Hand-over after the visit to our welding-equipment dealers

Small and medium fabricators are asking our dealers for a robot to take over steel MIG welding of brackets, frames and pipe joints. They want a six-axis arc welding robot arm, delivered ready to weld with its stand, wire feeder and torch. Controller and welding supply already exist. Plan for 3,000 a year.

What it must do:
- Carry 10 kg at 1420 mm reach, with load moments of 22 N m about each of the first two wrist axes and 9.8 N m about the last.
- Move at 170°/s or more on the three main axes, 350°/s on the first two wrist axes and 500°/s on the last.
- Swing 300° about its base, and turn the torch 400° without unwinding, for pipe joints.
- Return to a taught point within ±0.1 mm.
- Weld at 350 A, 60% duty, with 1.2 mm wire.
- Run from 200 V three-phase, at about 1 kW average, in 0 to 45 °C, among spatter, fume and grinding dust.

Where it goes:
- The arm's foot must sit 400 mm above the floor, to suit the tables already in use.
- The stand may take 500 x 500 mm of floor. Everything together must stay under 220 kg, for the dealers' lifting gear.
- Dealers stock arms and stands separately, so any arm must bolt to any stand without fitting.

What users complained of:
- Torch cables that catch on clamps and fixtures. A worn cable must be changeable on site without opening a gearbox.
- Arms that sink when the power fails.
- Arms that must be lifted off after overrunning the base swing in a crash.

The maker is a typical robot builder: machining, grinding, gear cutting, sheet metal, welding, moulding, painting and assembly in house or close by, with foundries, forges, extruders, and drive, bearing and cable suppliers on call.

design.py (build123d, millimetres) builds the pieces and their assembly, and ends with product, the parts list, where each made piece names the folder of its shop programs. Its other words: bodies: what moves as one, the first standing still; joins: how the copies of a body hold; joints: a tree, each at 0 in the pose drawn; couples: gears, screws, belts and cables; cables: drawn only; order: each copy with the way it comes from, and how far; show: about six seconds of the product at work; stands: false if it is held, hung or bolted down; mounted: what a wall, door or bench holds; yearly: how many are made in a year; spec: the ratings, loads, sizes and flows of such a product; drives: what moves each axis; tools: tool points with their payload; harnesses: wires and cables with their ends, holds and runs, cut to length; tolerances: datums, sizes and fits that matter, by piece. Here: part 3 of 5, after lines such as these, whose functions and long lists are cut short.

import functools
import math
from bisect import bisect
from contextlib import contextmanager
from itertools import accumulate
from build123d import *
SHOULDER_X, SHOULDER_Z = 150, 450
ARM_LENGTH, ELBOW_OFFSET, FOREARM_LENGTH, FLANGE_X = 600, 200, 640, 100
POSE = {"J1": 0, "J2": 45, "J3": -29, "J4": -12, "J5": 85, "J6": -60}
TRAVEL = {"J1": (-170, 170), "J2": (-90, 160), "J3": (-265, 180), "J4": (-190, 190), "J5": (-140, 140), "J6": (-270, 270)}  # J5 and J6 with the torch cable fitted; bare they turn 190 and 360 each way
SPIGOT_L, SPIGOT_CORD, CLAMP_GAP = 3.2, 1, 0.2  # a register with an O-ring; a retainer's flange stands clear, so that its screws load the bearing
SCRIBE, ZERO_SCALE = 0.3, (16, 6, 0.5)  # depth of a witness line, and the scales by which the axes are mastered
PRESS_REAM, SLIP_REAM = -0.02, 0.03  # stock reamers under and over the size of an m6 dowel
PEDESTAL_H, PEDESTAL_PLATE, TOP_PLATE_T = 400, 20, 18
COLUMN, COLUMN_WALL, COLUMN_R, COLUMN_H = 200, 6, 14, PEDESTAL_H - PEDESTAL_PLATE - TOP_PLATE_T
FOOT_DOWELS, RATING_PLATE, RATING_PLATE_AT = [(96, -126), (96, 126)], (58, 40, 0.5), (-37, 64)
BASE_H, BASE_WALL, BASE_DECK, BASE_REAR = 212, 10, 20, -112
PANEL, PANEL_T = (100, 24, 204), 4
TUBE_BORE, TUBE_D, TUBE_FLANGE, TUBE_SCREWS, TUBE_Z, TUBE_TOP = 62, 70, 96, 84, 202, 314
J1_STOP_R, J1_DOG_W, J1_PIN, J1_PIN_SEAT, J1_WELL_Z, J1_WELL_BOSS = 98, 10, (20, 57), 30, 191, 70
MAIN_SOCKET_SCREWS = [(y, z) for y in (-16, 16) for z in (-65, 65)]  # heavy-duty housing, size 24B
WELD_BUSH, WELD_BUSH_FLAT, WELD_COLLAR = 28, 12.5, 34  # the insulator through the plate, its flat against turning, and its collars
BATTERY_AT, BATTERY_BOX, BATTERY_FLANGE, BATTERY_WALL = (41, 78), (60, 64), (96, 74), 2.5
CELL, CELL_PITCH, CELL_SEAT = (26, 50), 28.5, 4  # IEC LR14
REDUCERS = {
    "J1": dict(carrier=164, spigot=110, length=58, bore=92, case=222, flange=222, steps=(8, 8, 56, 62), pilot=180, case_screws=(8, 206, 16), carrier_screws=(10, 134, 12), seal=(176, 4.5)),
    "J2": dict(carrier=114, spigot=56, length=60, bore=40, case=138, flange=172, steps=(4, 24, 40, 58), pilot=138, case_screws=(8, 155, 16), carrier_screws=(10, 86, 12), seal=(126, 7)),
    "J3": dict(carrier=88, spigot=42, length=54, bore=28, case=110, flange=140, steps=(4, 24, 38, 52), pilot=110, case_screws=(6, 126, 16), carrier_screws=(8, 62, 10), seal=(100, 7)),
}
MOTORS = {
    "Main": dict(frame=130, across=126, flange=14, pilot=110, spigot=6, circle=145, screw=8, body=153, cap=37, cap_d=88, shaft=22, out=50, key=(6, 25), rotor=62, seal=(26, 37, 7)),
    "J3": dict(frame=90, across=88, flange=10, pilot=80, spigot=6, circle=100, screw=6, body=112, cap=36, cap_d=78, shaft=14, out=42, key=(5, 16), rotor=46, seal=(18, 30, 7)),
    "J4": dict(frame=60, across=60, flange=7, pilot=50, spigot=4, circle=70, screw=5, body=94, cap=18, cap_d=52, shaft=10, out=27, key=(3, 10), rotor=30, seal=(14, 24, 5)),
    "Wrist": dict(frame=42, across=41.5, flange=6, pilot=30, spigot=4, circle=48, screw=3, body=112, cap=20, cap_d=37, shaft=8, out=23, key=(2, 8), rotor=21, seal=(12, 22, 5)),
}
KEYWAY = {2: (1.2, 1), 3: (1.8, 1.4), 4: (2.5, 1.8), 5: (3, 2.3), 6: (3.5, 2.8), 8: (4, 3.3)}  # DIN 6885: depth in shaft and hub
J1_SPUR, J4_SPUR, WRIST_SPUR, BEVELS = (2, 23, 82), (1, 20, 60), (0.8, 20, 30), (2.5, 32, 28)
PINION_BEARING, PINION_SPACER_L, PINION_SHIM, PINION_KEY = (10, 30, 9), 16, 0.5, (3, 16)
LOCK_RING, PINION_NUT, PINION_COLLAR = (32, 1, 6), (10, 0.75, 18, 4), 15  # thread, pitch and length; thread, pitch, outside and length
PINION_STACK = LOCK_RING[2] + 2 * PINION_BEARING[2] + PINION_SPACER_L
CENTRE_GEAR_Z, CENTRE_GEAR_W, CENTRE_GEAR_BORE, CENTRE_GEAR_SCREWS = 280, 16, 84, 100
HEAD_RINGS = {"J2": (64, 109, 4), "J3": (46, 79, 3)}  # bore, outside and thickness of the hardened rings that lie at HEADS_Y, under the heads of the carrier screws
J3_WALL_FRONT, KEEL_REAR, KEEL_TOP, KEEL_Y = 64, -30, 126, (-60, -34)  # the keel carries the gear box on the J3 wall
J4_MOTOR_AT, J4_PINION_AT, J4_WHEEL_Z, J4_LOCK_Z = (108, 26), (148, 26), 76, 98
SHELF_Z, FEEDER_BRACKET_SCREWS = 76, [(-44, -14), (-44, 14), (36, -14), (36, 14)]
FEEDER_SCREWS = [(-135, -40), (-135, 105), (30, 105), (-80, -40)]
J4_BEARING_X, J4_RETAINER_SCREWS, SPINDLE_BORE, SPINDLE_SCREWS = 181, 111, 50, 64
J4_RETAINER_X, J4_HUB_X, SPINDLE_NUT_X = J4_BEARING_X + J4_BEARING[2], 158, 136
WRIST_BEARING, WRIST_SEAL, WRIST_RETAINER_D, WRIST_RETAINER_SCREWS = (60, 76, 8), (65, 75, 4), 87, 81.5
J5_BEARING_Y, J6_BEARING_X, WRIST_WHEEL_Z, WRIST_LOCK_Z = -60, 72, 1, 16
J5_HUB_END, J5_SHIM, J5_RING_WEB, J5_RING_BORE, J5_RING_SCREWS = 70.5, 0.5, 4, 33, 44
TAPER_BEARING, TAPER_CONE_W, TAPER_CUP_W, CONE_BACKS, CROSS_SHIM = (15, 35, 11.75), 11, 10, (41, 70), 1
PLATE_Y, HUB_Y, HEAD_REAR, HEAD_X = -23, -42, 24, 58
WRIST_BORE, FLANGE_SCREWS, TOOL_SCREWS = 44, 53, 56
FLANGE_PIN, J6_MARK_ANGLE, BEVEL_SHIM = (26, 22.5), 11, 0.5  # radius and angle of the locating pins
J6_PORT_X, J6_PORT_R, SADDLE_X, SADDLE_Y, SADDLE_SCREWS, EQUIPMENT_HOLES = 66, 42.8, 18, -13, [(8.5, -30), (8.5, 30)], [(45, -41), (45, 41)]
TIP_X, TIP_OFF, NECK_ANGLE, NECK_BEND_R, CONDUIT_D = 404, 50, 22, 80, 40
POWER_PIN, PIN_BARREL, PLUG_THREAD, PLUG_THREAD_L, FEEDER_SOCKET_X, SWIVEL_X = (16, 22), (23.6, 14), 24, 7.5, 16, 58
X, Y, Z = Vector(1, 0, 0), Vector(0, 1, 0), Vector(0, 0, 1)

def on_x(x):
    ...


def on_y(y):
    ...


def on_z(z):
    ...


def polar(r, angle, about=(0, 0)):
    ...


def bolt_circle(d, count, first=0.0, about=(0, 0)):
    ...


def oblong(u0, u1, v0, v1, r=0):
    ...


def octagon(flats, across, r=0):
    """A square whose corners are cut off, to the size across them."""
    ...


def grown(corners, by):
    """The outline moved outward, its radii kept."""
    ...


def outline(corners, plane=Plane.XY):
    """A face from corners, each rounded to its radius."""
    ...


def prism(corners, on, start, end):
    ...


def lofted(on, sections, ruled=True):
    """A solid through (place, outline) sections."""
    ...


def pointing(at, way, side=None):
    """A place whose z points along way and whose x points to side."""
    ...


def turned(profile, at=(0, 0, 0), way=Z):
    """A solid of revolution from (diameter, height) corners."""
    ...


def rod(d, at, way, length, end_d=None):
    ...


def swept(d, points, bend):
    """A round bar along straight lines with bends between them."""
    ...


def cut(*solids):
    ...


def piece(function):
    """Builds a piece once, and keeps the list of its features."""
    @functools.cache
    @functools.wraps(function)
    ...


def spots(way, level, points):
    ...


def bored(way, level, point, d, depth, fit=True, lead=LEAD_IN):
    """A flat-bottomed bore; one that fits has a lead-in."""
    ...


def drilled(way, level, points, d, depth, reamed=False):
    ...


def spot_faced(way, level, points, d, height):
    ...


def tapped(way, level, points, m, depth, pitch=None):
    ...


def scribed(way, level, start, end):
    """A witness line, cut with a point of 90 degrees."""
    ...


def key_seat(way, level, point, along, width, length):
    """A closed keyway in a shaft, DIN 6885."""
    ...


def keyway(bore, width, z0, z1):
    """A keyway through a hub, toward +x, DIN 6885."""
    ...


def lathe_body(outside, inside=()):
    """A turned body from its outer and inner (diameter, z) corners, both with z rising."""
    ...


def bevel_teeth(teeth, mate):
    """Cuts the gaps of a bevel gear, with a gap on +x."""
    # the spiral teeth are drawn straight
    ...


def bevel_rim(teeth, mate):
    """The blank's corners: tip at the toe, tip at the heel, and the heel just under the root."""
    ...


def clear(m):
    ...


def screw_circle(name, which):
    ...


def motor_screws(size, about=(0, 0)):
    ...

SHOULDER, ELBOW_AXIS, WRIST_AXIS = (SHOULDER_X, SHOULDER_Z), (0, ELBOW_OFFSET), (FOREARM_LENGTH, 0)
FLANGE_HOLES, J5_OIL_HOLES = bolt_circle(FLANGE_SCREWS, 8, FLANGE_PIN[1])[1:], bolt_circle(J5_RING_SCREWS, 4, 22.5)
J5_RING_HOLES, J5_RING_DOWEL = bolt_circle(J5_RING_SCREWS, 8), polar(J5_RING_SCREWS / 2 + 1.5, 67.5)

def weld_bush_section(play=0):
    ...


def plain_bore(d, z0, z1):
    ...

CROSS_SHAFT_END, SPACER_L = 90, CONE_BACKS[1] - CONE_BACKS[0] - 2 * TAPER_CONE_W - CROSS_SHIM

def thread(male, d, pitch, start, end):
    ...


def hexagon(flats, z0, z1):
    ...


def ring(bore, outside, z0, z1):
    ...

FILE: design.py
@piece
def make_head_ring(name):
    """Spreads the clamp of the carrier screws on the aluminium."""
    (bore, outside, thick), (m, holes) = HEAD_RINGS[name], screw_circle(name, "carrier_screws")
    with BuildPart() as plate:
        add(ring(bore, outside, 0, thick))
        drilled(Z, thick, holes, clear(m), thick)
    return plate.part


@piece
def make_dowel(d, length):
    with BuildPart() as pin:
        add(turned([(0, 0), (0.8 * d, 0), (d, 0.1 * d), (d, length - 0.1 * d), (0.8 * d, length), (0, length)]))
    return pin.part


@piece
def make_key(width, length):
    with BuildPart() as key:
        with BuildSketch():
            SlotOverall(length, width)
        extrude(amount=min(width, 7))
    return key.part


@piece
def make_o_ring(bore, cord):
    with BuildPart() as seal:
        Torus((bore + cord) / 2, cord / 2)
    return seal.part


@piece
def make_lip_seal(d, outside, w):
    """The air side lies on z = 0."""
    # as fitted; free, it is 0.3 larger outside and its lip 1 smaller
    h = (outside - d) / 2
    section = [(0.93, 0), (1, 0.1), (1, 0.9), (0.93, 1), (0.72, 1), (0.72, 0.28), (0.28, 0.28), (0.32, 0.95), (0.2, 0.95), (0, 0.72), (0.18, 0.28), (0.2, 0)]
    with BuildPart() as seal:
        add(turned([(d + 2 * h * a, w * b) for a, b in section]))
    return seal.part


@piece
def make_taper_cup():
    """Its back lies on z = 0."""
    outside = TAPER_BEARING[1]
    with BuildPart() as cup:
        add(turned([(27.1, 0), (outside, 0, 0.6), (outside, TAPER_CUP_W), (31.8, TAPER_CUP_W)]))
    return cup.part


@piece
def make_taper_cone():
    # its rollers and cage are drawn as one cone
    d, _, back = TAPER_BEARING
    with BuildPart() as cone:
        add(turned([(d, back - TAPER_CONE_W), (20.2, back - TAPER_CONE_W), (20.2, 2.2), (27.7, 1.4), (31.1, 8.65), (24.8, 9.7), (24.8, back), (d, back, 0.6)]))
    return cone.part


@piece
def make_ball_ring(d, outside, w, outer):
    land, rim = d + 0.32 * (outside - d), outside - 0.32 * (outside - d)
    track = lambda at: [(at, 0.25 * w), (at - 0.15 * (outside - d), 0.5 * w), (at, 0.75 * w)]
    with BuildPart() as race:
        if outer:  # with the balls and their cage
            add(turned([(land + 0.1, w - 0.3), (rim, w - 0.3), (rim, w), (outside, w), (outside, 0), (rim, 0), (rim, 0.3), (land + 0.1, 0.3), *track(land + 0.1)]))
        else:
            add(turned([(d, 0), (land, 0), *track(land), (land, w), (d, w)]))
    return race.part


@piece
def make_roller_ring(d, outside, w, outer):
    """A ring of a crossed roller bearing; the row of rollers is one ridge on the inner ring."""
    p, h, c, edge = (d + outside) / 2, 0.27 * w, w / 2, 0.05 * w
    with BuildPart() as race:
        if outer:
            add(turned([(p + 0.5, 0), (outside - 2 * edge, 0), (outside, edge), (outside, w - edge), (outside - 2 * edge, w), (p + 0.5, w), (p + 0.5, c + h), (p + 0.5 + 2 * h, c), (p + 0.5, c - h)]))
        else:
            add(turned([(d, edge), (d + 2 * edge, 0), (p - 0.5, 0), (p - 0.5, c - h), (p, c - h), (p + 2 * h, c), (p, c + h), (p - 0.5, c + h), (p - 0.5, w), (d + 2 * edge, w), (d, w - edge)]))
    return race.part


@piece
def make_lock_nut(m, pitch, outside, length):
    """Slotted nut, DIN 981; it bears on z = 0."""
    with BuildPart() as nut:
        add(turned([(m, 0), (0.88 * outside, 0), (outside, length / 4), (outside, length), (m, length)]))
        with PolarLocations(outside / 2, 4):
            Box(3 + m / 20, 2.5 + m / 15, 3 * length, mode=Mode.SUBTRACT)
        thread(False, m, pitch, (0, 0, 0), (0, 0, length))
    return nut.part


@piece
def make_lock_ring():
    m, pitch, length = LOCK_RING
    with BuildPart() as nut:
        add(turned([(22, 0), (m, 0), (m, length - 0.5), (m - 2.4, length), (22, length)]))
        with PolarLocations(11, 4):
            Box(6, 4, 5, mode=Mode.SUBTRACT)
        thread(True, m, pitch, (0, 0, 0), (0, 0, length))
    return nut.part


@piece
def make_zero_scale():
    length, wide, thick = ZERO_SCALE
    with BuildPart() as plate:
        add(prism(oblong(-length / 2, length / 2, -wide / 2, wide / 2), on_z, 0, thick))
        cut(*(prism(oblong(1.5 * k - 0.15, 1.5 * k + 0.15, -wide / (4 if k else 2), wide / (4 if k else 2)), on_z, thick - 0.2, thick) for k in range(-4, 5)))
    return plate.part


@piece
def make_rating_plate():
    length, high, thick = RATING_PLATE
    with BuildPart() as plate:
        with BuildSketch():
            RectangleRounded(length, high, 2)
        extrude(amount=thick)
    return plate.part


@piece
def make_eye_bolt():
    with BuildPart() as bolt:
        add(turned([(0, -17), (8.2, -17), (10, -16), (10, 0), (25, 0), (25, 3.6), (6, 8), (0, 8)]))
        with Locations(Location((0, 0, 22.6), (90, 0, 0))):
            Torus(17.5, 5)
        thread(True, 10, 1.5, (0, 0, -17), (0, 0, 0))
    return bolt.part


@piece
def make_grease_nipple():
    with BuildPart() as nipple:
        add(turned([(0, -5.5), (9, -5.5), (10, -5), (10, 0), (8, 0), (8, 4), (4.8, 6), (4.8, 7.5), (6.5, 8.5), (6.5, 10), (4, 12), (0, 12)]))
        add(hexagon(11, 0, 3))
        thread(True, 10, 1, (0, 0, -5.5), (0, 0, 0))
    return nipple.part


@piece
def make_collar_plug(m, length, collar, high):
    with BuildPart() as plug:
        add(turned([(0, -length), (m - 1, -length), (m, 0.5 - length), (m, 0), (collar, 0), (collar, high, 0.6), (0, high)]))
        cut(hexagon(m / 2, high - m / 2, high))
        thread(True, m, 1, (0, 0, -length), (0, 0, 0))
    return plug.part


@piece
def make_taper_plug():
    with BuildPart() as plug:
        add(turned([(0, -8), (8.8, -8), (10, -7.4), (10, -0.6), (8.8, 0), (0, 0)]))
        cut(hexagon(5, -4, 0))
        thread(True, 10, 1, (0, 0, -8), (0, 0, 0))
    return plug.part


@piece
def make_sight_glass():
    """A low, round bezel with notches for a pin spanner."""
    with BuildPart() as glass:
        add(turned([(10, -6), (15, -6), (16, -5.5), (16, 0), (22, 0), (22, 2.5, 0.8), (0, 2.5), (0, 0), (10, 0)]))
        cut(rod(14, (0, 0, 1.5), Z, 1), *(rod(3.5, (*at, 1.5), Z, 1) for at in bolt_circle(14.5, 4, 45)))
        thread(True, 16, 1.5, (0, 0, -6), (0, 0, 0))
    return glass.part


# ---- Cycloidal reducers

def main_bearing_levels(name):
    return 13, REDUCERS[name]["length"] - 17


def spigot_seal(name):
    """Bore and z of the O-ring on the case's spigot."""
    size = REDUCERS[name]
    return size["pilot"] - 3, size["steps"][2] + 3


@piece
def make_reducer_case(name):
    size = REDUCERS[name]
    (a, b, c, d), bore, (groove, z), (m, holes) = size["steps"], size["carrier"] + 0.6, spigot_seal(name), screw_circle(name, "case_screws")
    neck = [(size["case"] - 2, a), (size["case"], a + 1)] + ([(size["case"], b), (size["flange"], b)] if b > a else [])
    with BuildPart() as case:
        add(turned([(bore, a), *neck, (size["flange"], c), (size["pilot"] - 0.1, c), (size["pilot"] - 0.1, d - 0.5), (size["pilot"] - 1, d), (bore, d)]))
        cut(ring(groove, size["pilot"], z - 1.35, z + 1.35), *(ring(bore - 1, size["carrier"] + 8, level, level + 10) for level in main_bearing_levels(name)))
        cut(ring(bore - 1, size["seal"][0], a, main_bearing_levels(name)[0]))  # seat of the output seal
        if name == "J1":
            tapped(Z, c, holes, m, 20)
            add(prism(oblong(-J1_STOP_R - 11.5, 7 - J1_STOP_R, -J1_DOG_W / 2, J1_DOG_W / 2, 1), on_z, -1, a + 1))  # the stop's dog
            scribed(-X, -size["case"] / 2, (0, a), (0, a + 16))
        else:
            drilled(-Z, b, holes, clear(m), c - b)
            add(prism(oblong(size["flange"] / 2 - 1.5, size["flange"] / 2, -8, 8), on_z, 3, b + 4))  # tab for the zero scale
            end, hole = size["length"] + 0.5, size["bore"] - 5.9  # the end shield steadies the crank, and lets the grease through
            add(turned([(bore, d), (size["pilot"] - 4, d), (size["pilot"] - 4, end + 2), (hole, end + 2), (hole, end), (bore, end)]))
            drilled(Z, end + 2, bolt_circle(0.6 * bore, 6), 14, 2)
    return case.part


@piece
def make_main_bearing(name):
    d = REDUCERS[name]["carrier"]
    with BuildPart() as bearing:
        add(ring(d - 10, d + 8, 0, 10))
    return bearing.part


@piece
def make_reducer_seal(name):
    """Sits in the case's mouth; its lip runs on the carrier."""
    return make_lip_seal(REDUCERS[name]["carrier"], *REDUCERS[name]["seal"])


@piece
def make_reducer_carrier(name):
    size = REDUCERS[name]
    d, bore, length, (m, holes) = size["carrier"], size["bore"], size["length"], screw_circle(name, "carrier_screws")
    inside = [(bore, 13), (TUBE_D + 1, 13), (TUBE_D + 1, 0), (TUBE_FLANGE + 2, 0), (TUBE_FLANGE + 2, -5)] if name == "J1" else [(bore, -5)]
    with BuildPart() as carrier:
        add(turned([(size["spigot"] - 1, -5), (size["spigot"] - 0.04, -4.5), (size["spigot"] - 0.04, 0), (d, 0), (d, length), (bore, length), *inside]))
        cut(*(ring(d - 10.1, d + 1, level - 0.05, level + 10.05) for level in main_bearing_levels(name)))
        cut(ring(d - 8.7, d - 3.3, 0, 1.5), ring(bore - 1, bore + 9, 23.9, 42.1))  # the face seal's groove, and room for the eccentrics
        if name == "J1":
            drilled(Z, length, holes, clear(m), length)
            spot_faced(Z, length - 14, holes, 17, 14)
        else:
            tapped(-Z, 0, holes, m, 2 * m)
    return carrier.part


@piece
def make_reducer_crank(name):
    d = REDUCERS[name]["bore"] - 0.1
    with BuildPart() as crank:
        add([rod(d + 6, (1.2, 0, 24), Z, 9), rod(d + 6, (-1.2, 0, 33), Z, 9)])
        if name == "J1":
            top = CENTRE_GEAR_Z - BASE_H
            add(turned([(0, 14), (d, 14), (d, top - 9), (CENTRE_GEAR_SCREWS + 12, top - 9), (CENTRE_GEAR_SCREWS + 12, top), (CENTRE_GEAR_BORE - 0.04, top), (CENTRE_GEAR_BORE - 0.04, top + 6), (0, top + 6)]))
            Hole(TUBE_D / 2 + 3)
            tapped(Z, top, bolt_circle(CENTRE_GEAR_SCREWS, 6), 6, 9)
        else:
            motor = MOTORS["Main" if name == "J2" else name]
            add(rod(d, (0, 0, -11), Z, REDUCERS[name]["length"] + 9))
            add(rod(d - 5.9, (0, 0, 0), Z, REDUCERS[name]["length"] + 2.5))
            bored(-Z, -11, (0, 0), motor["shaft"], 31)
            keyway(motor["shaft"], motor["key"][0], -11, 19)
    return crank.part


# ---- Hypoid sets, bought lapped in pairs; their teeth are left as pitch surfaces

@piece
def make_j4_hypoid_ring():
    back = J4_BEARING_X - 1
    with BuildPart() as gear:
        add(turned([(70, J4_HUB_X), (88, J4_HUB_X), (88, back - 23.7), (112, back - 23.2), (112, back - 8), (82, back - 8), (82, back), (70, back)]))
        cut(prism(oblong(-35 - KEYWAY[8][1], 35 + KEYWAY[8][1], -4, 4), on_z, J4_HUB_X, back))  # two keyways
    return gear.part


def hypoid_pinion(wheel, lock, head):
    """wheel, lock: where its spur wheel and its lock ring begin; head: its corners beyond the collar."""
    (d, pitch, _, nut), collar = PINION_NUT, lock + PINION_STACK
    end = wheel - nut - 1.5
    with BuildPart() as shaft:
        add(turned([(0, end), (d - 1, end), (d, end + 0.5), (d, collar), (PINION_COLLAR, collar), *head]))
        thread(True, d, pitch, (0, 0, end), (0, 0, wheel + 1.5))
        key_seat(X, d / 2, (0, wheel + 11), Z, *PINION_KEY)
    return shaft.part


@piece
def make_j4_hypoid_pinion():
    return hypoid_pinion(J4_WHEEL_Z, J4_LOCK_Z, [(PINION_COLLAR, 146), (16.4, 148), (15, 166), (0, 166)])


@piece
def make_j5_hypoid_ring():
    bearing_face, seat, floor = WRIST_BEARING[2] - J5_BEARING_Y, WRIST_BEARING[0] + 0.04, J5_HUB_END + J5_SHIM
    nose, top = bearing_face + BEVEL_SHIM, floor + J5_RING_WEB
    with BuildPart() as gear:
        add(turned([(seat, nose), (66, nose), (66, bearing_face + 3.6), (80, bearing_face + 3.6), (80, bearing_face + 8.9), (58, bearing_face + 9.2), (58, top), (J5_RING_BORE, top), (J5_RING_BORE, floor), (seat, floor)]))
        drilled(Z, top, J5_RING_HOLES, clear(4), J5_RING_WEB)
        drilled(Z, top, J5_OIL_HOLES, 5, J5_RING_WEB)
        drilled(Z, top, [J5_RING_DOWEL], 5 + SLIP_REAM, J5_RING_WEB)
    return gear.part


def spline(z0, z1):
    """DIN 5480, 15 x 0.8 x 17, hardened and fitted without play; its flanks are drawn straight"""
    return prism([polar(d / 2, (k + share) * 360 / 17) for k in range(17) for d, share in ((13.2, -0.35), (14.8, -0.15), (14.8, 0.15), (13.2, 0.35))], on_z, z0, z1)


@piece
def make_j6_hypoid_ring():
    start, seat = CONE_BACKS[1] + CROSS_SHIM, CROSS_SHAFT_END + 0.5
    with BuildPart() as gear:
        add(turned([(15, start), (26, start), (28, 92.5), (56, 92.5), (56, 91.8), (76, 92.1), (76, 98), (22, 98), (22, seat), (0, seat), (0, start + 2), (15, start + 2)]))
        cut(spline(start, seat))
    return gear.part


@piece
def make_wrist_hypoid_pinion():
    """z = 0 lies in the wrist housing's rear face."""
    return hypoid_pinion(WRIST_WHEEL_Z, WRIST_LOCK_Z, [(PINION_COLLAR, 66), (11, 76), (11, 80), (11.4, 82), (10.4, 98), (0, 98)])

# ---- The J6 bevels come from the same gear maker, generated, case hardened and lapped as a pair

@piece
def make_j6_drive_bevel():
    """The cross shaft on the J5 axis; z is the distance from the J6 axis."""
    _, teeth, mate = BEVELS
    rim, back, journal = bevel_rim(teeth, mate), -HUB_Y - 3, CROSS_SHAFT_END - 18
    with BuildPart() as gear:
        lathe_body([*rim, (rim[-1][0] - 3, back), (21, back), (21, back + 1), (15, back + 1), (15, journal)])
        add(spline(journal, CROSS_SHAFT_END))
        bevel_teeth(teeth, mate)
        tapped(Z, CROSS_SHAFT_END, [(0, 0)], 5, 10)
    return gear.part


@piece
def make_j6_ring_bevel():
    """z is the distance from the J5 axis."""
    _, mate, teeth = BEVELS
    rim, (seat, _, wide), shoulder = bevel_rim(teeth, mate), WRIST_BEARING, J6_BEARING_X - BEVEL_SHIM
    end = J6_BEARING_X + wide + 3
    with BuildPart() as gear:
        lathe_body([(47, HEAD_REAR + 4.5), (48, HEAD_REAR + 5.5), (48, rim[0][1]), *rim, (rim[-1][0], shoulder), (seat, shoulder), (seat, end - 0.3), (seat - 0.6, end)], plain_bore(WRIST_BORE, HEAD_REAR + 4.5, end))
        cut(ring(seat - 1.5 * SPIGOT_CORD, seat + 1, end - 2.2, end - 0.7))
        bevel_teeth(teeth, mate)
        tapped(Z, end, FLANGE_HOLES, 3, 7.5)
        drilled(Z, end, [polar(*FLANGE_PIN)], 4 + PRESS_REAM, 6, reamed=True)
    return gear.part


# ---- Servomotors

def motor_levels(size):
    """z of the room's front, the stator's rear and the room's rear, and the bearings' bore, outside and width."""
    s = MOTORS[size]
    front, rear = -s["flange"], s["flange"] - s["body"]
    return front, front + 0.7 * (rear - front), rear, (s["shaft"] + 4, 2 * s["shaft"] + 6, s["flange"] - 2)


def motor_plan(size, less=0):
    s = MOTORS[size]
    return octagon(s["frame"] - less, s["across"] - less, s["frame"] / 30)


SOCKET_RISE = 6


def motor_sockets(size):
    """Mouth and way out of the power and the encoder socket."""
    s = MOTORS[size]
    if size == "Wrist":
        return [(Vector(x, 0, -s["body"] - s["cap"] - SOCKET_RISE), -Z) for x in (-7, 10)]
    return [(Vector(s["frame"] / 2 + SOCKET_RISE, 0, 24 - s["body"]), X), (Vector(s["cap_d"] / 2 + SOCKET_RISE, 0, -s["body"] - 0.6 * s["cap"]), X)]


SOCKET_D = {"Main": (23, 12), "J3": (23, 12), "J4": (12, 8), "Wrist": (12, 8)}


def motor_socket(size, which):
    mouth, way = motor_sockets(size)[which]
    add(rod(SOCKET_D[size][which], mouth, -way, SOCKET_RISE + 1.5))
    if size in ("Main", "J3"):
        a, face = SOCKET_D[size][which] / 2 + 5.5, mouth.X - SOCKET_RISE + 0.9
        add(prism(oblong(-a, a, mouth.Z - a, mouth.Z + a, 3), on_x, face - 2.4, face))  # its square flange and screws
        add([rod(4, at, X, 2) for at in spots(X, face, oblong(3 - a, a - 3, mouth.Z + 3 - a, mouth.Z + a - 3))])
        thread(True, SOCKET_D[size][which], 1, mouth, mouth - way * 5)


@piece
def make_motor_housing(size):
    s = MOTORS[size]
    front, _, rear, (journal, seat, wide) = motor_levels(size)
    with BuildPart() as housing:
        add(prism(motor_plan(size), on_z, -s["body"], front))
        add(prism(octagon(s["frame"], s["circle"] + 2.4 * s["screw"]), on_z, front, 0))
        add(rod(s["pilot"] - 0.02, (0, 0, 0), Z, s["spigot"]))
        if size != "Wrist":
            motor_socket(size, 0)
        cut(rod(0.9 * s["across"], (0, 0, rear), Z, front - rear))
        cut(rod(seat, (0, 0, rear - wide - 0.3), Z, front - rear + 2 * wide + 0.3), ring(s["pilot"] - 2.3, s["pilot"], s["spigot"] / 2 - 0.8, s["spigot"] / 2 + 1.2))
        Hole(journal / 2 + 0.2)
        bored(Z, s["spigot"], (0, 0), *s["seal"][1:], lead=0.3)
        drilled(-Z, front, motor_screws(size), clear(s["screw"]), s["flange"])
    return housing.part


@piece
def make_motor_stator(size):
    s = MOTORS[size]
    front, back, _, _ = motor_levels(size)
    bore, d, heads = s["rotor"] + 1, 0.9 * s["across"], s["frame"] / 10
    with BuildPart() as stator:
        add(turned([(bore, back + heads), (bore + 2, back + heads), (bore + 2, back, 2), (d - 3, back, 2), (d - 3, back + heads), (d, back + heads),
                    (d, front - heads), (d - 3, front - heads), (d - 3, front - 1, 2), (bore + 2, front - 1, 2), (bore + 2, front - heads), (bore, front - heads)]))
    return stator.part


@piece
def make_motor_rotor(size):
    s = MOTORS[size]
    front, back, rear, (journal, _, _) = motor_levels(size)
    heads, end, disc = s["frame"] / 10, -s["body"] - 4, back - 7
    with BuildPart() as rotor:
        add(turned([(0, end), (journal - 0.06, end), (journal - 0.06, -1), (journal, -1), (journal, s["spigot"] + 1), (s["shaft"], s["spigot"] + 1), (s["shaft"], s["out"] - 0.5), (s["shaft"] - 1, s["out"]), (0, s["out"])]))
        add(rod(journal + 3, (0, 0, rear + 0.05), Z, front - rear - 0.1))
        add(rod(s["rotor"], (0, 0, back + heads), Z, front - back - 2 * heads))  # magnets
        add([rod(0.68 * s["across"], (0, 0, disc), Z, 2), rod(0.6 * s["cap_d"], (0, 0, end), Z, 1)])  # brake disc and code disc
        key_seat(X, s["shaft"] / 2, (0, motor_key_z(size)), Z, *s["key"])
        tapped(Z, s["out"], [(0, 0)], SHAFT_SCREW[size], 2.5 * SHAFT_SCREW[size])
    return rotor.part


SHAFT_SCREW = {"Main": 8, "J3": 5, "J4": 4, "Wrist": 3}


def motor_key_z(size):
    return MOTORS[size]["out"] - 3 - MOTORS[size]["key"][1] / 2


@piece
def make_motor_brake(size):
    d = MOTORS[size]["across"]
    _, back, rear, (journal, _, _) = motor_levels(size)
    with BuildPart() as brake:
        add(ring(journal + 6, 0.9 * d, rear, back - 2))
        cut(rod(0.72 * d, (0, 0, back - 7.2), Z, 2.4))  # drawn released
    return brake.part


@piece
def make_motor_bearing(size):
    journal, seat, wide = motor_levels(size)[3]
    with BuildPart() as bearing:
        add(ring(journal, seat, 0, wide))
    return bearing.part


@piece
def make_encoder_board(size):
    with BuildPart() as board:
        add(rod(0.8 * MOTORS[size]["cap_d"], (0, 0, 0), Z, 1.6))
        add(prism(oblong(5, 11, -3, 3), on_z, 1.6, 3.6))  # the reading head
    return board.part


@piece
def make_encoder_cap(size):
    s = MOTORS[size]
    foot, top, d = -s["body"], -s["body"] - s["cap"], s["cap_d"]
    step, crown = foot - 0.25 * s["cap"], lambda less: octagon(d - less, d - less, d / 14)
    with BuildPart() as cap:
        add(lofted(on_z, [(step, motor_plan(size, 4)), (step + 2, motor_plan(size, 1)), (foot, motor_plan(size))]))
        add(lofted(on_z, [(top, crown(d / 14)), (top + d / 30, crown(1)), (step + 1, crown(0))]))
        if size == "Main":
            add([rod(8, (*p, step + 1), -Z, 5) for p in bolt_circle(108, 4, 45)])  # its screws
        if size == "J3":
            add([rod(4.5, (*p, step + 1), -Z, 4) for p in bolt_circle(86, 4, 22.5)])
        motor_socket(size, 1)
        if size == "Wrist":
            motor_socket(size, 0)
        cut(turned([(0, top + 3), (0.72 * d, top + 3), (0.72 * d, foot - 9), (0.8 * d, foot - 9), (0.8 * d, foot), (0, foot)]))
    return cap.part


def plug_exit(d):
    return Vector(0.9 * d + 8, 0, 0.5 * d + 6)


@piece
def make_angled_plug(d):
    """z = 0 is the socket's mouth, and the cable leaves toward +x."""
    out = plug_exit(d)
    with BuildPart() as plug:
        add(turned([(d, -5), (d + 5, -5), (d + 5, 4), (d + 2, 4), (d + 2, d + 8, 0.3 * d), (0, d + 8), (0, 0), (d, 0)]))
        add(rod(0.85 * d, (0, 0, out.Z), X, out.X, 0.7 * d))
        thread(False, d, 1, (0, 0, -5), (0, 0, 0))
    return plug.part


# ---- On the connector plate; z = 0 is its outer face

@piece
def make_main_socket():
    with BuildPart() as socket:
        add(prism(oblong(-21.5, 21.5, -70, 70, 4), on_z, 0, 4))
        add(prism(oblong(-20, 20, -59, 59, 4), on_z, 4, 28))
        add(prism(oblong(-17, 17, -56, 56, 2), on_z, -10, 0))
        cut(prism(oblong(-17, 17, -55, 55, 2), on_z, 16, 28))
        for side in (-1, 1):  # locking levers
            add(prism([(side * 30, 12, 2), (side * 56, 12, 2), (side * 58, 36, 2), (side * 50, 36, 2), (side * 30, 20, 2)], on_x, -22, 22) - prism(oblong(-19.5, 19.5, -70, 70), on_z, 0, 40))
        drilled(Z, 4, MAIN_SOCKET_SCREWS, clear(4), 4)
    return socket.part


@piece
def make_bulkhead(d, out, bore, passage=0):
    """A round socket or hose union that a nut holds in the plate."""
    with BuildPart() as body:
        add(turned([(passage, -14), (d, -14), (d, 0), (d + 4, 0), (d + 4, 4), (d, 4), (d, out), (bore, out), (bore, 6), (passage, 6)]))
        thread(True, d, 1.5, (0, 0, -14), (0, 0, 0))
    return body.part


@piece
def make_weld_socket():
    with BuildPart() as body:
        add(turned([(0, -14), (20, -14), (20, 4), (24, 4), (24, 24), (13, 24), (13, 0), (0, 0)]))
        thread(True, 20, 1.5, (0, 0, -14), (0, 0, -5))
    return body.part


@piece
def make_weld_socket_bush():
    with BuildPart() as bush:
        add(turned([(0, 0), (WELD_COLLAR, 0), (WELD_COLLAR, 4), (30, 5), (29, 28), (16, 28), (16, 24), (24, 24), (24, 4), (0, 4)]))
        add(Solid.extrude(weld_bush_section(), Z * (0.3 - PANEL_T)))
        cut(rod(20, (0, 0, 4), -Z, 10))
    return bush.part


@piece
def make_panel_nut(d):
    with BuildPart() as nut:
        add(hexagon({14: 17, 16: 19, 20: 24, 25: 30}[d], 0, 4))
        Hole(d / 2)
        thread(False, d, 1.5, (0, 0, 0), (0, 0, 4))
    return nut.part


CELL_PLACES = bolt_circle(CELL_PITCH * math.sqrt(2), 4, 45)


@piece
def make_cell():
    d, length = CELL
    with BuildPart() as cell:
        add(turned([(0, 0), (d, 0, 1), (d, length - 1.5, 1), (7, length - 1.5), (7, length), (0, length)]))
    return cell.part


@piece
def make_cell_holder():
    d, length = CELL
    top, grip = CELL_SEAT + length + 2.5, BATTERY_BOX[1] + 1.5
    with BuildPart() as holder:
        add(prism(oblong(-28.7, 28.7, -28.7, 28.7, 4), on_z, 0, top))
        add(prism([(-1.5, top), (1.5, top), (1.5, grip - 3), (3, grip, 0.8), (-3, grip, 0.8), (-1.5, grip - 3)], on_x, -15, 15))  # to draw it out by
        for x, y in CELL_PLACES:
            cut(rod(d, (x, y, CELL_SEAT), Z, length), prism(oblong(*sorted((x, 4 * x)), y - d / 2 + 0.4, y + d / 2 - 0.4), on_z, CELL_SEAT, CELL_SEAT + length))
    return holder.part


# ---- Wire feeder, in the elbow's frame

FEEDER_X, FEEDER_FLOOR = (-155, 70), SHELF_Z + 12
FEEDER_SECTION = [(-4, FEEDER_FLOOR), (126, FEEDER_FLOOR), (126, 185, 5), (74, 228, 5), (-4, 228)]
FEED_PLATE_PLAN = [(-150, FEEDER_FLOOR), (6, FEEDER_FLOOR), (6, 240, 10), (-60, 258, 14), (-120, 250, 10), (-150, 226, 8)]
SHELL_Y, WELD_TERMINAL = -32, (-150, -20, 125)
FEEDER_SLOPE = Plane((0, 100, 206.5), X, (0, 43, 52))
KNOB_AT = (-108, -19, 243)
FEED_ROLLS = [(x, ELBOW_OFFSET + z) for x in (-95, -45) for z in (-11.9, 11.9)]
FEED_PLATE_SCREWS, FEED_MOTOR_SCREWS, FEEDER_SIDE_SCREWS, WINDOW_SCREW = [(-120, -19), (-15, -19)], [(-70, 168), (-70, 218)], [(32, 98), (-124, 98)], [(50, 0)]
FEED_SCREW_Z, FEED_BOSS, SCREW_CAP = FEEDER_FLOOR + 4, (16, 7), (10, 6)  # the feed plate's screws are live: they are sunk in the insulating base and capped


@piece
def make_feeder_base():
    with BuildPart() as base:
        add(prism([(-150, -52, 6), (KEEL_REAR - 4, -52, 4), (KEEL_REAR - 4, SHELL_Y, 2), (50, SHELL_Y, 6), (50, 120, 6), (-150, 120, 6)], on_z, SHELF_Z + 4, FEEDER_FLOOR))
        add(prism(oblong(44, 60, 32, 118, 3), on_z, FEEDER_FLOOR - 2, 122))
        add(prism(oblong(-140, 46, 111, 123), on_z, FEEDER_FLOOR - 2, 106))
        tapped(Y, 123, FEEDER_SIDE_SCREWS, 5, 8)
        add([rod(FEED_BOSS[0], at, Z, FEED_BOSS[1]) for at in spots(Z, FEEDER_FLOOR, FEED_PLATE_SCREWS)])
        spot_faced(-Z, FEED_SCREW_Z, FEED_PLATE_SCREWS, SCREW_CAP[0], 13)
        drilled(-Z, FEED_SCREW_Z, FEED_PLATE_SCREWS, clear(5), 3)
        spot_faced(Z, SHELF_Z + 4, FEEDER_BRACKET_SCREWS, 13, 7)
        tapped(-Z, SHELF_Z + 4, FEEDER_SCREWS, 6, 8)
    return base.part


@piece
def make_feeder_housing():
    rear, front = FEEDER_X
    with BuildPart() as housing:
        add(prism(FEEDER_SECTION, on_x, rear, front))
        cut(prism([(-9, 80), (123, 80), (123, 184), (73, 225), (-9, 225)], on_x, rear + 3, front - 3))
        cut(prism(oblong(10, 80, -20, 44), on_z, 80, 240), prism(oblong(-20, 123, 80, 122), on_x, 50, 80))
        cut(prism(oblong(-20, 11, ELBOW_OFFSET - 11, ELBOW_OFFSET + 11, 8), on_x, rear, rear + 3))  # for the wire inlet
        cut(FEEDER_SLOPE.location * prism(oblong(-146, 40, -28, 28, 3), on_z, -8, 2))
        add([rod(9, (x, 125, z), Y, 3, 7) for x, z in ((60, 154), (-145, 140))])  # rivets
        cut(FEEDER_SLOPE.location * prism(oblong(-151, 58, -12, 12), on_z, -8, -2.5), FEEDER_SLOPE.location * rod(clear(4), WINDOW_SCREW[0], -Z, 3))
        drilled(Y, 126, FEEDER_SIDE_SCREWS, clear(5), 3)
    return housing.part


@piece
def make_feeder_window():
    with BuildPart() as window:
        add(prism(oblong(-146, 40, -28, 28, 3), on_z, -3, 0))
        add([prism(oblong(x, x + 3, -26, 26), on_z, 0, 1.5) for x in range(-128, 30, 21)])
        add([prism(oblong(*ends, -11, 11), on_z, -8, -2.5) for ends in ((-150, -140), (34, 57))])  # tongue and ear
        tapped(Z, -2.5, WINDOW_SCREW, 4, 6)
    return window.part


@piece
def make_feed_plate():
    with BuildPart() as plate:
        add(prism(FEED_PLATE_PLAN, on_y, -30, -8))
        add([prism(oblong(x - 10, x + 10, 184, 216, 3), on_y, -9, 14) for x in (-135, -4)])  # inlet guide and torch socket
        add(rod(PLUG_THREAD, (FEEDER_SOCKET_X, *ELBOW_AXIS), -X, 12))
        cut(rod(8, Vector(KNOB_AT) - Z * 4, Z, 24))
        thread(False, 8, 1.25, Vector(KNOB_AT) - Z * 4, Vector(KNOB_AT) + Z * 8)
        spot_faced(Z, FEEDER_FLOOR, FEED_PLATE_SCREWS, FEED_BOSS[0] + 0.6, FEED_BOSS[1])
        tapped(-Z, FEEDER_FLOOR + FEED_BOSS[1], FEED_PLATE_SCREWS, 5, 15)
        tapped(Y, -8, FEED_ROLLS, 5, 13)
        drilled(Y, -8, FEED_MOTOR_SCREWS, 9, 22)
        cut(rod(2, (-150, *ELBOW_AXIS), X, 30), rod(4.6, (-20, *ELBOW_AXIS), X, 40))  # for the wire, and for its liner
        bored(X, FEEDER_SOCKET_X, ELBOW_AXIS, POWER_PIN[0], POWER_PIN[1] + 1)
        thread(True, PLUG_THREAD, 1.5, (FEEDER_SOCKET_X - PLUG_THREAD_L, *ELBOW_AXIS), (FEEDER_SOCKET_X, *ELBOW_AXIS))
    return plate.part


@piece
def make_screw_cap():
    d, high = SCREW_CAP
    with BuildPart() as cap:
        add(turned([(0, 0), (d, 0), (d, high - 0.5), (d - 1, high), (0, high)]))
    return cap.part


@piece
def make_feeder_insulator():
    """Covers the live feed plate and its terminal, parts it from housing and motor, and takes the wire conduit's coupling."""
    rear, y, z = WELD_TERMINAL
    with BuildPart() as shell:
        add(prism(grown(FEED_PLATE_PLAN, 2), on_y, SHELL_Y, -4))
        add([rod(31, (rear, y, z), -X, 24), rod(18, (-145, *ELBOW_AXIS), -X, 32)])
        cut(prism(FEED_PLATE_PLAN, on_y, -30, -8), prism(oblong(-145, 6, 80, 226), on_y, -9, 0), prism(oblong(-160, 20, -40, 0), on_z, 80, FEEDER_FLOOR))
        add([turned([(0, 0), (9, 0), (9, 22), (12, 22), (12, 26), (0, 26)], (x, -30, level), Y) for x, level in FEED_MOTOR_SCREWS])
        drilled(Y, -4, FEED_MOTOR_SCREWS, clear(5), 28)
        cut(rod(27, (rear - 2, y, z), -X, 24), rod(19, (rear + 1, y, z), -X, 4), turned([(0, 0), (3, 0), (3, 12), (12, 14), (12, 32), (0, 32)], (-145, *ELBOW_AXIS), -X))
        cut(rod(PLUG_THREAD, (FEEDER_SOCKET_X, *ELBOW_AXIS), -X, 12), rod(8.4, KNOB_AT, Z, 24))
    return shell.part


@piece
def make_feed_roll():
    with BuildPart() as roll:
        add(turned([(clear(5), 0), (23, 0), (23, 7.4), (21.8, 8), (23, 8.6), (23, 14), (clear(5), 14)]))
    return roll.part


@piece
def make_feed_motor():
    with BuildPart() as motor:
        add(prism(oblong(-105, -35, 160, 226, 10), on_y, -74, SHELL_Y))
        add(turned([(0, 0), (56, 0), (56, 85, 6), (0, 85)], (-100, -62, 190), -X))
        tapped(Y, SHELL_Y, FEED_MOTOR_SCREWS, 5, 10)
    return motor.part


@piece
def make_pressure_knob():
    with BuildPart() as knob:
        add(turned([(0, 0), (8, 0), (8, 18), (26, 20, 3), (26, 42, 5), (0, 42)]))
        thread(True, 8, 1.25, (0, 0, 0), (0, 0, 16))
    return knob.part


@piece
def make_cable_clamp(d, foot):
    """The cable runs along x, and the boss ends at z = foot."""
    with BuildPart() as clamp:
        add(turned([(d, -9), (d + 7, -9), (d + 7, 9), (d, 9)], way=X))
        add(rod(14, (0, 0, d / 2 + 1), Z, foot - d / 2 - 1))
        tapped(Z, foot, [(0, 0)], 6, 8.5)
    return clamp.part


@piece
def make_conduit_saddle():
    """The shell of the cable's front plug: it grips the conduit's end between the ribs of the wrist body, and its screws keep the pin home."""
    barrel, nose = SWIVEL_X - PIN_BARREL[1], SWIVEL_X - 0.5
    with BuildPart() as saddle:
        add([rod(CONDUIT_D + 6, (SADDLE_X - 4, 0, 0), X, 8), prism(oblong(SADDLE_SCREWS[0][0] - 6.5, SADDLE_X + 4, -36.5, 36.5, 6), on_y, SADDLE_Y + 3, SADDLE_Y + 8)])
        add([rod(11, at, Y, 4) for at in spots(Y, SADDLE_Y, SADDLE_SCREWS)])
        add(turned([(0, SADDLE_X), (WRIST_BORE - 0.8, SADDLE_X), (WRIST_BORE - 0.8, HEAD_REAR + 3), (WRIST_BORE - 4, HEAD_REAR + 6), (WRIST_BORE - 5, nose), (0, nose)], way=X))
        cut(turned([(0, 0), (CONDUIT_D, 0), (CONDUIT_D, HEAD_REAR), (PIN_BARREL[0] - 1, barrel - 3), (PIN_BARREL[0] - 1, barrel), (PIN_BARREL[0], barrel), (PIN_BARREL[0], nose), (0, nose)], way=X))
        cut(pointing((nose, 0, 0), -X) * Solid.extrude(shroud_section(0.15), Z * SWIVEL_SHROUD[1]))
        cut(prism(oblong(0, 30, -20, 20), on_y, -30, -21.5), prism(oblong(-5, SADDLE_X - 4, -23.5, 23.5, 3), on_y, -30, 0))
        drilled(Y, SADDLE_Y + 8, SADDLE_SCREWS, clear(4), 8)
    return saddle.part


@piece
def make_power_pin():
    """z = 0 is the socket's mouth; the barrel behind it is crimped onto the cable."""
    # its gas seals and the contacts for switch and air beside it are left out
    (d, length), (barrel, crimp) = POWER_PIN, PIN_BARREL
    with BuildPart() as pin:
        add(turned([(GAS_BORE, -length), (d - 2, -length), (d - 0.02, 1 - length), (d - 0.02, 0), (barrel, 0), (barrel, crimp), (GAS_BORE, crimp)]))
    return pin.part


PLUG_NUT_L = 34


@piece
def make_plug_nut():
    """Draws the rear pin against the feeder's socket and covers both; its tail flares, as a bend relief."""
    with BuildPart() as nut:
        add(turned([(PLUG_THREAD, -PLUG_THREAD_L), (32, -PLUG_THREAD_L), (32, 18), (29, PLUG_NUT_L), (26, PLUG_NUT_L), (PIN_BARREL[0] - 1, PIN_BARREL[1] + 3), (PIN_BARREL[0] - 1, PIN_BARREL[1]), (PLUG_THREAD, PIN_BARREL[1])]))
        cut(*(rod(4, (*at, -PLUG_THREAD_L), Z, 30) for at in bolt_circle(34, 8)))
        thread(False, PLUG_THREAD, 1.5, (0, 0, -PLUG_THREAD_L), (0, 0, 0))
    return nut.part


# ---- Torch; z runs out from the flange's face, and the neck bends toward +x

NECK_BEND = Vector(0, 0, TIP_X - TIP_OFF / math.tan(math.radians(NECK_ANGLE)))
NECK_WAY = Vector(math.sin(math.radians(NECK_ANGLE)), 0, math.cos(math.radians(NECK_ANGLE)))
NECK_END, TORCH_PIN, MOUNT_PIN, PIN_FLOOR = 50, polar(FLANGE_PIN[0], FLANGE_PIN[1] + 90), polar(FLANGE_PIN[0], FLANGE_PIN[1] - 90), 7
SWIVEL_Z, SWIVEL_CORE, SWIVEL_JOURNAL, SWIVEL_SHROUD, HOLDER_Z, HOLDER_FLOOR, GAS_BORE = SWIVEL_X - FLANGE_X, 24, 20, (32, 10), 84, 120, 8
CONTACT_BAND, CONTACT_BAND_Z, SWIVEL_SEAL_Z = (SWIVEL_JOURNAL - 0.06, 23, 18), 94, 116
HOLDER_NOSE, HOLDER_NOSE_Z, NECK_CONDUCTOR, NECK_SLEEVE = 29, 153, 14, 18
COLLAR_SCREWS = [(-12, 120), (-1, 120)]
TIP_REACH, NOZZLE_SEAT = TIP_OFF / NECK_WAY.X - NECK_END, NECK_BEND + NECK_WAY * NECK_END


@piece
def make_torch_adapter():
    """Its two pins stand opposite each other in blind holes, so that no metal joins flange and mount."""
    with BuildPart() as adapter:
        add(turned([(WRIST_SEAL[0] + 0.06, -6), (78, -6), (78, 6), (70, 6), (70, 16), (WRIST_BORE, 16), (WRIST_BORE, 0), (WRIST_SEAL[0] + 0.06, 0)]))
        drilled(Z, 16, bolt_circle(TOOL_SCREWS, 8), clear(4), 16)
        spot_faced(Z, 9, bolt_circle(TOOL_SCREWS, 8), 7.5, 7)
        drilled(-Z, 0, [TORCH_PIN], 4 + PRESS_REAM, PIN_FLOOR)
        drilled(Z, 16, [MOUNT_PIN], 4 + PRESS_REAM, 16 - PIN_FLOOR)
        thread(True, 70, 1.5, (0, 0, 6), (0, 0, 16))
    return adapter.part


@piece
def make_torch_mount():
    with BuildPart() as mount:
        add(turned([(WRIST_BORE, 16), (69, 16), (69, 21), (62, 21), (62, 29), (68, 29), (68, 39), (74, 39), (73, 108, 3), (54, 108), (54, 132), (60, 132), (58, 150, 4), (40, 156), (38, 156),
                    (38, HOLDER_Z), (WRIST_BORE, HOLDER_Z)]))
        cut(ring(72.4, 76, 94, 94.8))  # seam of its cap
        cut(prism(oblong(-7, 7, 42, 60, 6.9), on_x, -34.5, -40))  # recess for the clamp screw
        add([rod(7, (-34, 0, 51), -X, 2.5), rod(4, (0, 36, 62), Y, 1.4)])
        cut(pointing((-34.5, 0, 51), -X) * hexagon(3, 0, 3))
        add([rod(8.5, (x, 20, z), Y, 10) for x, z in COLLAR_SCREWS])
        cut(*(pointing((x, 27.5, z), Y) * hexagon(4, 0, 3) for x, z in COLLAR_SCREWS))
        drilled(-Z, 16, [MOUNT_PIN], 4 + SLIP_REAM, 4)
    return mount.part


@piece
def make_torch_collar():
    with BuildPart() as collar:
        add(ring(54, 64, 108, 132))
        cut(prism(oblong(-20, 6, 111, 129, 3), on_y, 15, 40))  # window over the neck holder's screws
    return collar.part


def swivel_race(play):
    """Corners of the swivel's journal, with the row of balls that keeps it in as one ridge."""
    d = SWIVEL_JOURNAL - play
    return [(d, HOLDER_Z + 3), (d + 4, HOLDER_Z + 5), (d, HOLDER_Z + 7)]


@piece
def make_neck_holder():
    """Turns with the flange on the swivel's journal, and takes the current from it through the contact band."""
    with BuildPart() as holder:
        add(turned([(34, HOLDER_Z), (34, HOLDER_NOSE_Z), (HOLDER_NOSE, HOLDER_NOSE_Z), (HOLDER_NOSE, 168), (24, 168), (24, 140), (GAS_BORE, 140), (GAS_BORE, HOLDER_FLOOR), (SWIVEL_JOURNAL, HOLDER_FLOOR), *swivel_race(0)[::-1], (SWIVEL_JOURNAL, HOLDER_Z)]))
        add(prism(oblong(10, 13, -2, 2), on_z, 140, 160))  # the key that clocks the neck
        cut(rod(CONTACT_BAND[1], (0, 0, CONTACT_BAND_Z), Z, CONTACT_BAND[2]), rod(SWIVEL_JOURNAL + 2.4, (0, 0, SWIVEL_SEAL_Z - 1), Z, 2))
    return holder.part


@piece
def make_mount_insulator():
    """Sheathes the live holder, and carries the thread for the neck's nut."""
    with BuildPart() as sleeve:
        add(turned([(34, HOLDER_Z), (38, HOLDER_Z), (38, 156), (34, 156), (34, 168), (HOLDER_NOSE, 168), (HOLDER_NOSE, HOLDER_NOSE_Z), (34, HOLDER_NOSE_Z)]))
        thread(True, 34, 1.5, (0, 0, 156), (0, 0, 168))
    return sleeve.part


@piece
def make_swivel_core():
    """Stands still with the wrist body, so that J6 puts no twist into the torch cable."""
    (d, deep), journal, nose, shoulder = POWER_PIN, CONTACT_BAND[0], HOLDER_FLOOR - 0.2, HOLDER_Z - 0.5
    with BuildPart() as core:
        add(turned([(d + 1, SWIVEL_Z), (SWIVEL_CORE, SWIVEL_Z), (SWIVEL_CORE, shoulder), (journal, shoulder), *swivel_race(SWIVEL_JOURNAL - journal), (journal, nose), (GAS_BORE, nose),
                    (GAS_BORE, SWIVEL_Z + deep + 1), (d, SWIVEL_Z + deep + 1), (d, SWIVEL_Z + 0.5)]))
    return core.part


def shroud_section(play=0):
    """Round, with two flats by which the cable's plug keeps the swivel from turning."""
    r = SWIVEL_SHROUD[0] / 2 + play
    return (Face(Wire.make_circle(r)) & outline(oblong(2 - r, r - 2, -2 * r, 2 * r))).face()


@piece
def make_swivel_jacket():
    """Insulates the core in the J6 bore, and runs in the mount."""
    # the slip rings of the collision switch, their contacts in the plug and the way of the blow-out air are left out
    with BuildPart() as jacket:
        add(turned([(0, SWIVEL_Z), (38, SWIVEL_Z), (38, 20), (WRIST_BORE - 0.2, 23), (WRIST_BORE - 0.2, 40), (36, 43), (36, HOLDER_Z - 0.5), (0, HOLDER_Z - 0.5)]))
        add(Solid.extrude(Pos(0, 0, SWIVEL_Z) * shroud_section(), -Z * SWIVEL_SHROUD[1]))
        Hole(SWIVEL_CORE / 2)
    return jacket.part


@piece
def make_mount_nut():
    """Captive on the mount, which it draws onto the adapter and its pin."""
    with BuildPart() as nut:
        add(turned([(70, 6.5), (78, 6.5), (77, 28.8), (62.2, 28.8), (62.2, 21), (70, 21)]))
        thread(False, 70, 1.5, (0, 0, 6.5), (0, 0, 16))
    return nut.part


@piece
def make_neck_nut():
    with BuildPart() as nut:
        add(turned([(34, 157), (39, 157), (39, 184, 3), (25, 202), (22.2, 202), (22.2, 172), (34, 172)]))
        cut(*(ring(38, 40, z, z + 1) for z in (162, 166, 176)))
        thread(False, 34, 1.5, (0, 0, 157), (0, 0, 168))
    return nut.part


@piece
def make_neck_conductor():
    with BuildPart() as core:
        add(turned([(0, 140), (24, 140), (24, 168.5), (28, 168.5), (28, 170.5), (0, 170.5)]))
        cut(prism(oblong(9.9, 13, -2, 2), on_z, 140, 161))
        add(swept(NECK_CONDUCTOR, [(0, 0, 170), NECK_BEND, NOZZLE_SEAT + NECK_WAY * 30], NECK_BEND_R))
        cut(rod(8, NOZZLE_SEAT + NECK_WAY * 20, NECK_WAY, 10))
        cut(swept(7, [(0, 0, 139), NECK_BEND, NOZZLE_SEAT + NECK_WAY * 21], NECK_BEND_R))  # the gas flows round the liner of 4.5
        cut(rod(3, NOZZLE_SEAT + NECK_WAY * 16 - Y * 10, Y, 20))  # gas outlets
        thread(False, 8, 1.25, NOZZLE_SEAT + NECK_WAY * 20, NOZZLE_SEAT + NECK_WAY * 30)
    return core.part


@piece
def make_neck_insulator():
    """Keeps the weld voltage from the nut, the outer tube and the nozzle, which screws onto its end."""
    with BuildPart() as sleeve:
        add(turned([(0, 170.5), (28, 170.5), (28, 168.5), (31, 168.5), (31, 172), (0, 172)]))
        add(swept(NECK_SLEEVE, [(0, 0, 171), NECK_BEND, NOZZLE_SEAT + NECK_WAY * 14], NECK_BEND_R))
        cut(swept(NECK_CONDUCTOR, [(0, 0, 170), NECK_BEND, NOZZLE_SEAT + NECK_WAY * 15], NECK_BEND_R))
        thread(True, NECK_SLEEVE, 1.5, NOZZLE_SEAT, NOZZLE_SEAT + NECK_WAY * 12)
    return sleeve.part


@piece
def make_torch_neck():
    with BuildPart() as neck:
        add(swept(22, [(0, 0, 172), NECK_BEND, NOZZLE_SEAT], NECK_BEND_R))
        add(ring(20, 28, 252, 263))
        cut(swept(NECK_SLEEVE, [(0, 0, 171), NECK_BEND, NOZZLE_SEAT + NECK_WAY], NECK_BEND_R))
    return neck.part


@piece
def make_contact_tip():
    """With the 15 mm of free wire."""
    with BuildPart() as tip:
        add(turned([(0, 22), (8, 22), (8, 30), (10, 30), (10, TIP_REACH - 24), (5, TIP_REACH - 15), (1.2, TIP_REACH - 15), (1.2, TIP_REACH), (0, TIP_REACH)]))
        thread(True, 8, 1.25, (0, 0, 22), (0, 0, 30))
    return tip.part


@piece
def make_gas_nozzle():
    end = TIP_REACH - 15
    with BuildPart() as nozzle:
        add(turned([(18, 0), (27, 0), (27, end - 24), (19, end), (16, end), (22, end - 24), (22, 12), (18, 12)]))
        cut(*(ring(26.2, 28, z, z + 1) for z in (6, 20, 26)))
        thread(False, 18, 1.5, (0, 0, 0), (0, 0, 12))
    return nozzle.part


# ================================================================ Assembly: where each copy lies, what it moves with, and the way it comes in

FLOOR = Rot(0, 0, -90)
BASE = FLOOR * Pos(0, 0, PEDESTAL_H)
TURRET = BASE * Rot(0, 0, POSE["J1"])
ARM = TURRET * Pos(SHOULDER_X, 0, SHOULDER_Z) * Rot(0, POSE["J2"], 0)
ELBOW = ARM * Pos(0, 0, ARM_LENGTH) * Rot(0, POSE["J3"], 0)
FOREARM = ELBOW * Pos(0, 0, ELBOW_OFFSET) * Rot(POSE["J4"], 0, 0)
WRIST = FOREARM * Pos(FOREARM_LENGTH, 0, 0) * Rot(0, POSE["J5"], 0)
FLANGE = WRIST * Rot(POSE["J6"], 0, 0)
TORCH = FLANGE * pointing((FLANGE_X, 0, 0), X, -Z)

PLACES, BODIES, MOTOR_AT, PLUGS, JOINS, JOINTS, STEPS = {}, {}, {}, {}, [], [], [[]]


def point(frame, *at):
    return [round(v, 3) for v in (frame * Pos(*at)).position]


def heading(frame, *way):
    return [round(v, 7) for v in ((frame * Pos(*way)).position - frame.position).normalized()]


def up(frame, z):
    return frame * Pos(0, 0, z)


def flipped(frame, z=0):
    return frame * pointing((0, 0, z), -Z)


def lay(name, body, *places):
    """Gives the copies' names."""
    before = len(PLACES.setdefault(name, []))
    PLACES[name] += places
    copies = [f"{name}-{before + k + 1}" for k in range(len(places))]
    BODIES.setdefault(body, []).extend(copies)
    return copies


def step(copies, frame, *moves):
    """The moves lead from the place outward, in the frame."""
    path = [[round(v * Vector(move).length, 4) for v in heading(frame, move)] for move in moves]
    way_in = {"path": path} if len(moves) > 1 else {"from": heading(frame, moves[0]), "travel": Vector(moves[0]).length} if moves else {}
    STEPS[-1].append({"put": copies, **way_in})


def put(name, body, places, *moves, join=None):
    places = places if isinstance(places, list) else [places]
    copies = lay(name, body, *places)
    step(copies, places[0], *moves)
    JOINS.extend([copy, *join] for copy in copies if join)
    return copies[0]


@contextmanager
def aside(group, frame, *moves):
    """What is put within is built on the bench, and comes in as one."""
    STEPS.append([])
    yield
    steps = STEPS.pop()
    STEPS[-1].append({"group": group, "steps": steps})
    step(["@" + group], frame, *moves)


def seats(frame, way, level, points):
    return [frame * pointing(at, way) for at in spots(way, level, points)]


def screws(m, length, body, frame, way, level, points, locked=True, well=5):
    """Pre-coated with adhesive, DIN 267-27, except where they pass plastics or belong to the feeder."""
    return put(f"Screw M{m}x{length}" + ", thread lock" * locked, body, seats(frame, way, level, points), Z * (length + well))


def sealed_screws(m, length, body, frame, level, points):
    """Their heads lie in the grease, on steel rings with a bonded lip."""
    put(f"Bonded seal M{m}", body, seats(frame, Z, level, points), Z * 90)
    screws(m, length, body, frame, Z, level + 1, points, well=90)


def o_ring(bore, cord, body, place, move):
    put(f"O-ring {bore:g}x{cord:g}", body, place, move)


def spigot_ring(d, body, place, move=-Z * 5):
    o_ring(d - 2 * SPIGOT_CORD, SPIGOT_CORD, body, up(place, 1.55), move)


def zero_scale(on, body, frame, at, way, along):
    put("Zero scale", body, frame * pointing(at, Vector(way).normalized(), along), Z * 3, join=(on, "glue"))


def key(width, length, body, shaft, d, z, *moves):
    put(f"Key {width}x{length}", body, shaft * pointing((d / 2 - KEYWAY[width][0], 0, z), X, Z), *(moves or [Z * 10]))


def bearing(name, inner, outer, place, move):
    step(lay(f"{name} inner ring", inner, place) + lay(f"{name} outer ring", outer, place), place, move)


def hinge(name, on, moves, frame, axis=Z):
    limits = {"range": [end - POSE[name] for end in TRAVEL[name]]} if name in TRAVEL else {}
    JOINTS.append({"name": name, "type": "hinge", "on": on, "moves": moves, "at": point(frame, 0, 0, 0), "axis": heading(frame, axis), **limits})


def taper_plugs(body, frame, way, *points):
    put("Taper plug", body, [frame * pointing(at, way) for at in points], Z * 12)


def pinion_shaft(axis, body, shaft, wheel, wheel_z, lock_z):
    """The lock ring clamps the outer rings on the shim that sets the mesh; the nut clamps wheel and inner rings, which takes up the pair's preload."""
    turning, (d, _, wide), rear = f"{axis} pinion shaft", PINION_BEARING, lock_z + LOCK_RING[2]
    put("Shim 22", body, up(shaft, lock_z + PINION_STACK), -Z * 70)
    with aside(turning, shaft, -Z * 105):
        put(f"{axis} hypoid pinion", turning, shaft)
        bearing("Bearing 7200", turning, body, up(shaft, rear + wide + PINION_SPACER_L), -Z * 70)
        put("Inner spacer", turning, up(shaft, rear + wide), -Z * 60)
        put("Outer spacer", body, up(shaft, rear + wide), -Z * 60)
        bearing("Bearing 7200", turning, body, up(shaft, rear), -Z * 45)
        key(*PINION_KEY, turning, shaft, d, wheel_z + 11)
    put("Lock ring", body, up(shaft, lock_z), -Z * 40)
    put(wheel, turning, up(shaft, wheel_z), -Z * 40)
    put("Lock nut M10", turning, flipped(shaft, wheel_z), Z * 10)


def motor(size, axis, body, place, shaft):
    """The motor as it is sold, with its key and the O-ring of its pilot."""
    s, rotor = MOTORS[size], f"{axis} rotor"
    front, _, rear, (_, _, wide) = motor_levels(size)
    parts = [("housing", body, place), ("stator", body, place), ("rotor", rotor, shaft), ("brake", body, place), ("bearing", body, up(place, front), up(place, rear - wide)),
             ("encoder board", body, up(place, -s["body"] - 9)), ("encoder cap", body, place), ("shaft seal", body, up(place, s["spigot"] - s["seal"][2]))]
    step([copy for part, *where in parts for copy in lay(f"{size} motor {part}", *where)], place)
    o_ring(s["pilot"] - 3, 1.5, body, up(place, s["spigot"] / 2 + 0.2), Z * s["out"])
    key(*s["key"], rotor, shaft, s["shaft"], motor_key_z(size))
    hinge(rotor, body, rotor, shaft)
    MOTOR_AT[axis] = size, place


def geared_motor(size, axis, body, place, shaft, pinion, seat, washer, screw):
    """A motor with its pinion, which a washer and a screw draw against the shaft's shoulder."""
    shoulder, m, rotor = MOTORS[size]["spigot"] + 1, SHAFT_SCREW[size], f"{axis} rotor"
    with aside(f"{axis} motor", place, -Z * (seat + 40)):
        motor(size, axis, body, place, shaft)
        put(pinion, rotor, up(shaft, shoulder), Z * seat)
        put(f"End washer M{m}", rotor, up(shaft, shoulder + seat), Z * 15)
        screws(m, screw, rotor, shaft, Z, shoulder + seat + washer, [(0, 0)])


def bolt_motor(size, length, body, place):
    screws(MOTORS[size]["screw"], length, body, place, -Z, -MOTORS[size]["flange"], motor_screws(size))


def reducer(name, carrier, crank, case, *moves):
    """carrier, crank and case: the body and the place of each."""
    parts = lay(f"{name} reducer carrier", *carrier) + lay(f"{name} reducer crank", *crank) + lay(f"{name} reducer case", *case)
    seal, (groove, level) = lay(f"{name} reducer shaft seal", case[0], up(case[1], REDUCERS[name]["steps"][0])), spigot_seal(name)
    with aside(f"{name} reducer", case[1], *moves):
        step(parts + seal + lay(f"{name} reducer main bearing", case[0], *(up(case[1], z) for z in main_bearing_levels(name))), case[1])
        o_ring(groove - 1, 2, case[0], up(case[1], level), Z * 30)
        if name != "J1":
            zero_scale(parts[-1], *case, (REDUCERS[name]["flange"] / 2, 0, 6), X, Y)


def face_seal(name, body, place, move):
    o_ring(REDUCERS[name]["carrier"] - 8, 2, body, up(place, 0.75), move)


def build_pedestal():
    floor = put("Floor plate", "base", FLOOR)
    column = put("Column", "base", up(FLOOR, PEDESTAL_PLATE), Z * 20, join=(floor, "weld"))
    put("Top plate", "base", up(BASE, -TOP_PLATE_T), Z * 20, join=(column, "weld"))
    for side in range(4):
        wall = FLOOR * Rot(0, 0, 90 * side) * Pos(COLUMN / 2, 0, 0)
        JOINS.append([put("Foot gusset", "base", up(wall, PEDESTAL_PLATE), X * 120, join=(column, "weld")), floor, "weld"])
        JOINS.append([put("Head gusset", "base", flipped(wall, PEDESTAL_H - TOP_PLATE_T), X * 60, join=(column, "weld")), "Top plate-1", "weld"])


def on_panel(at):
    return BASE * pointing((BASE_REAR - PANEL_T, *at), -X)
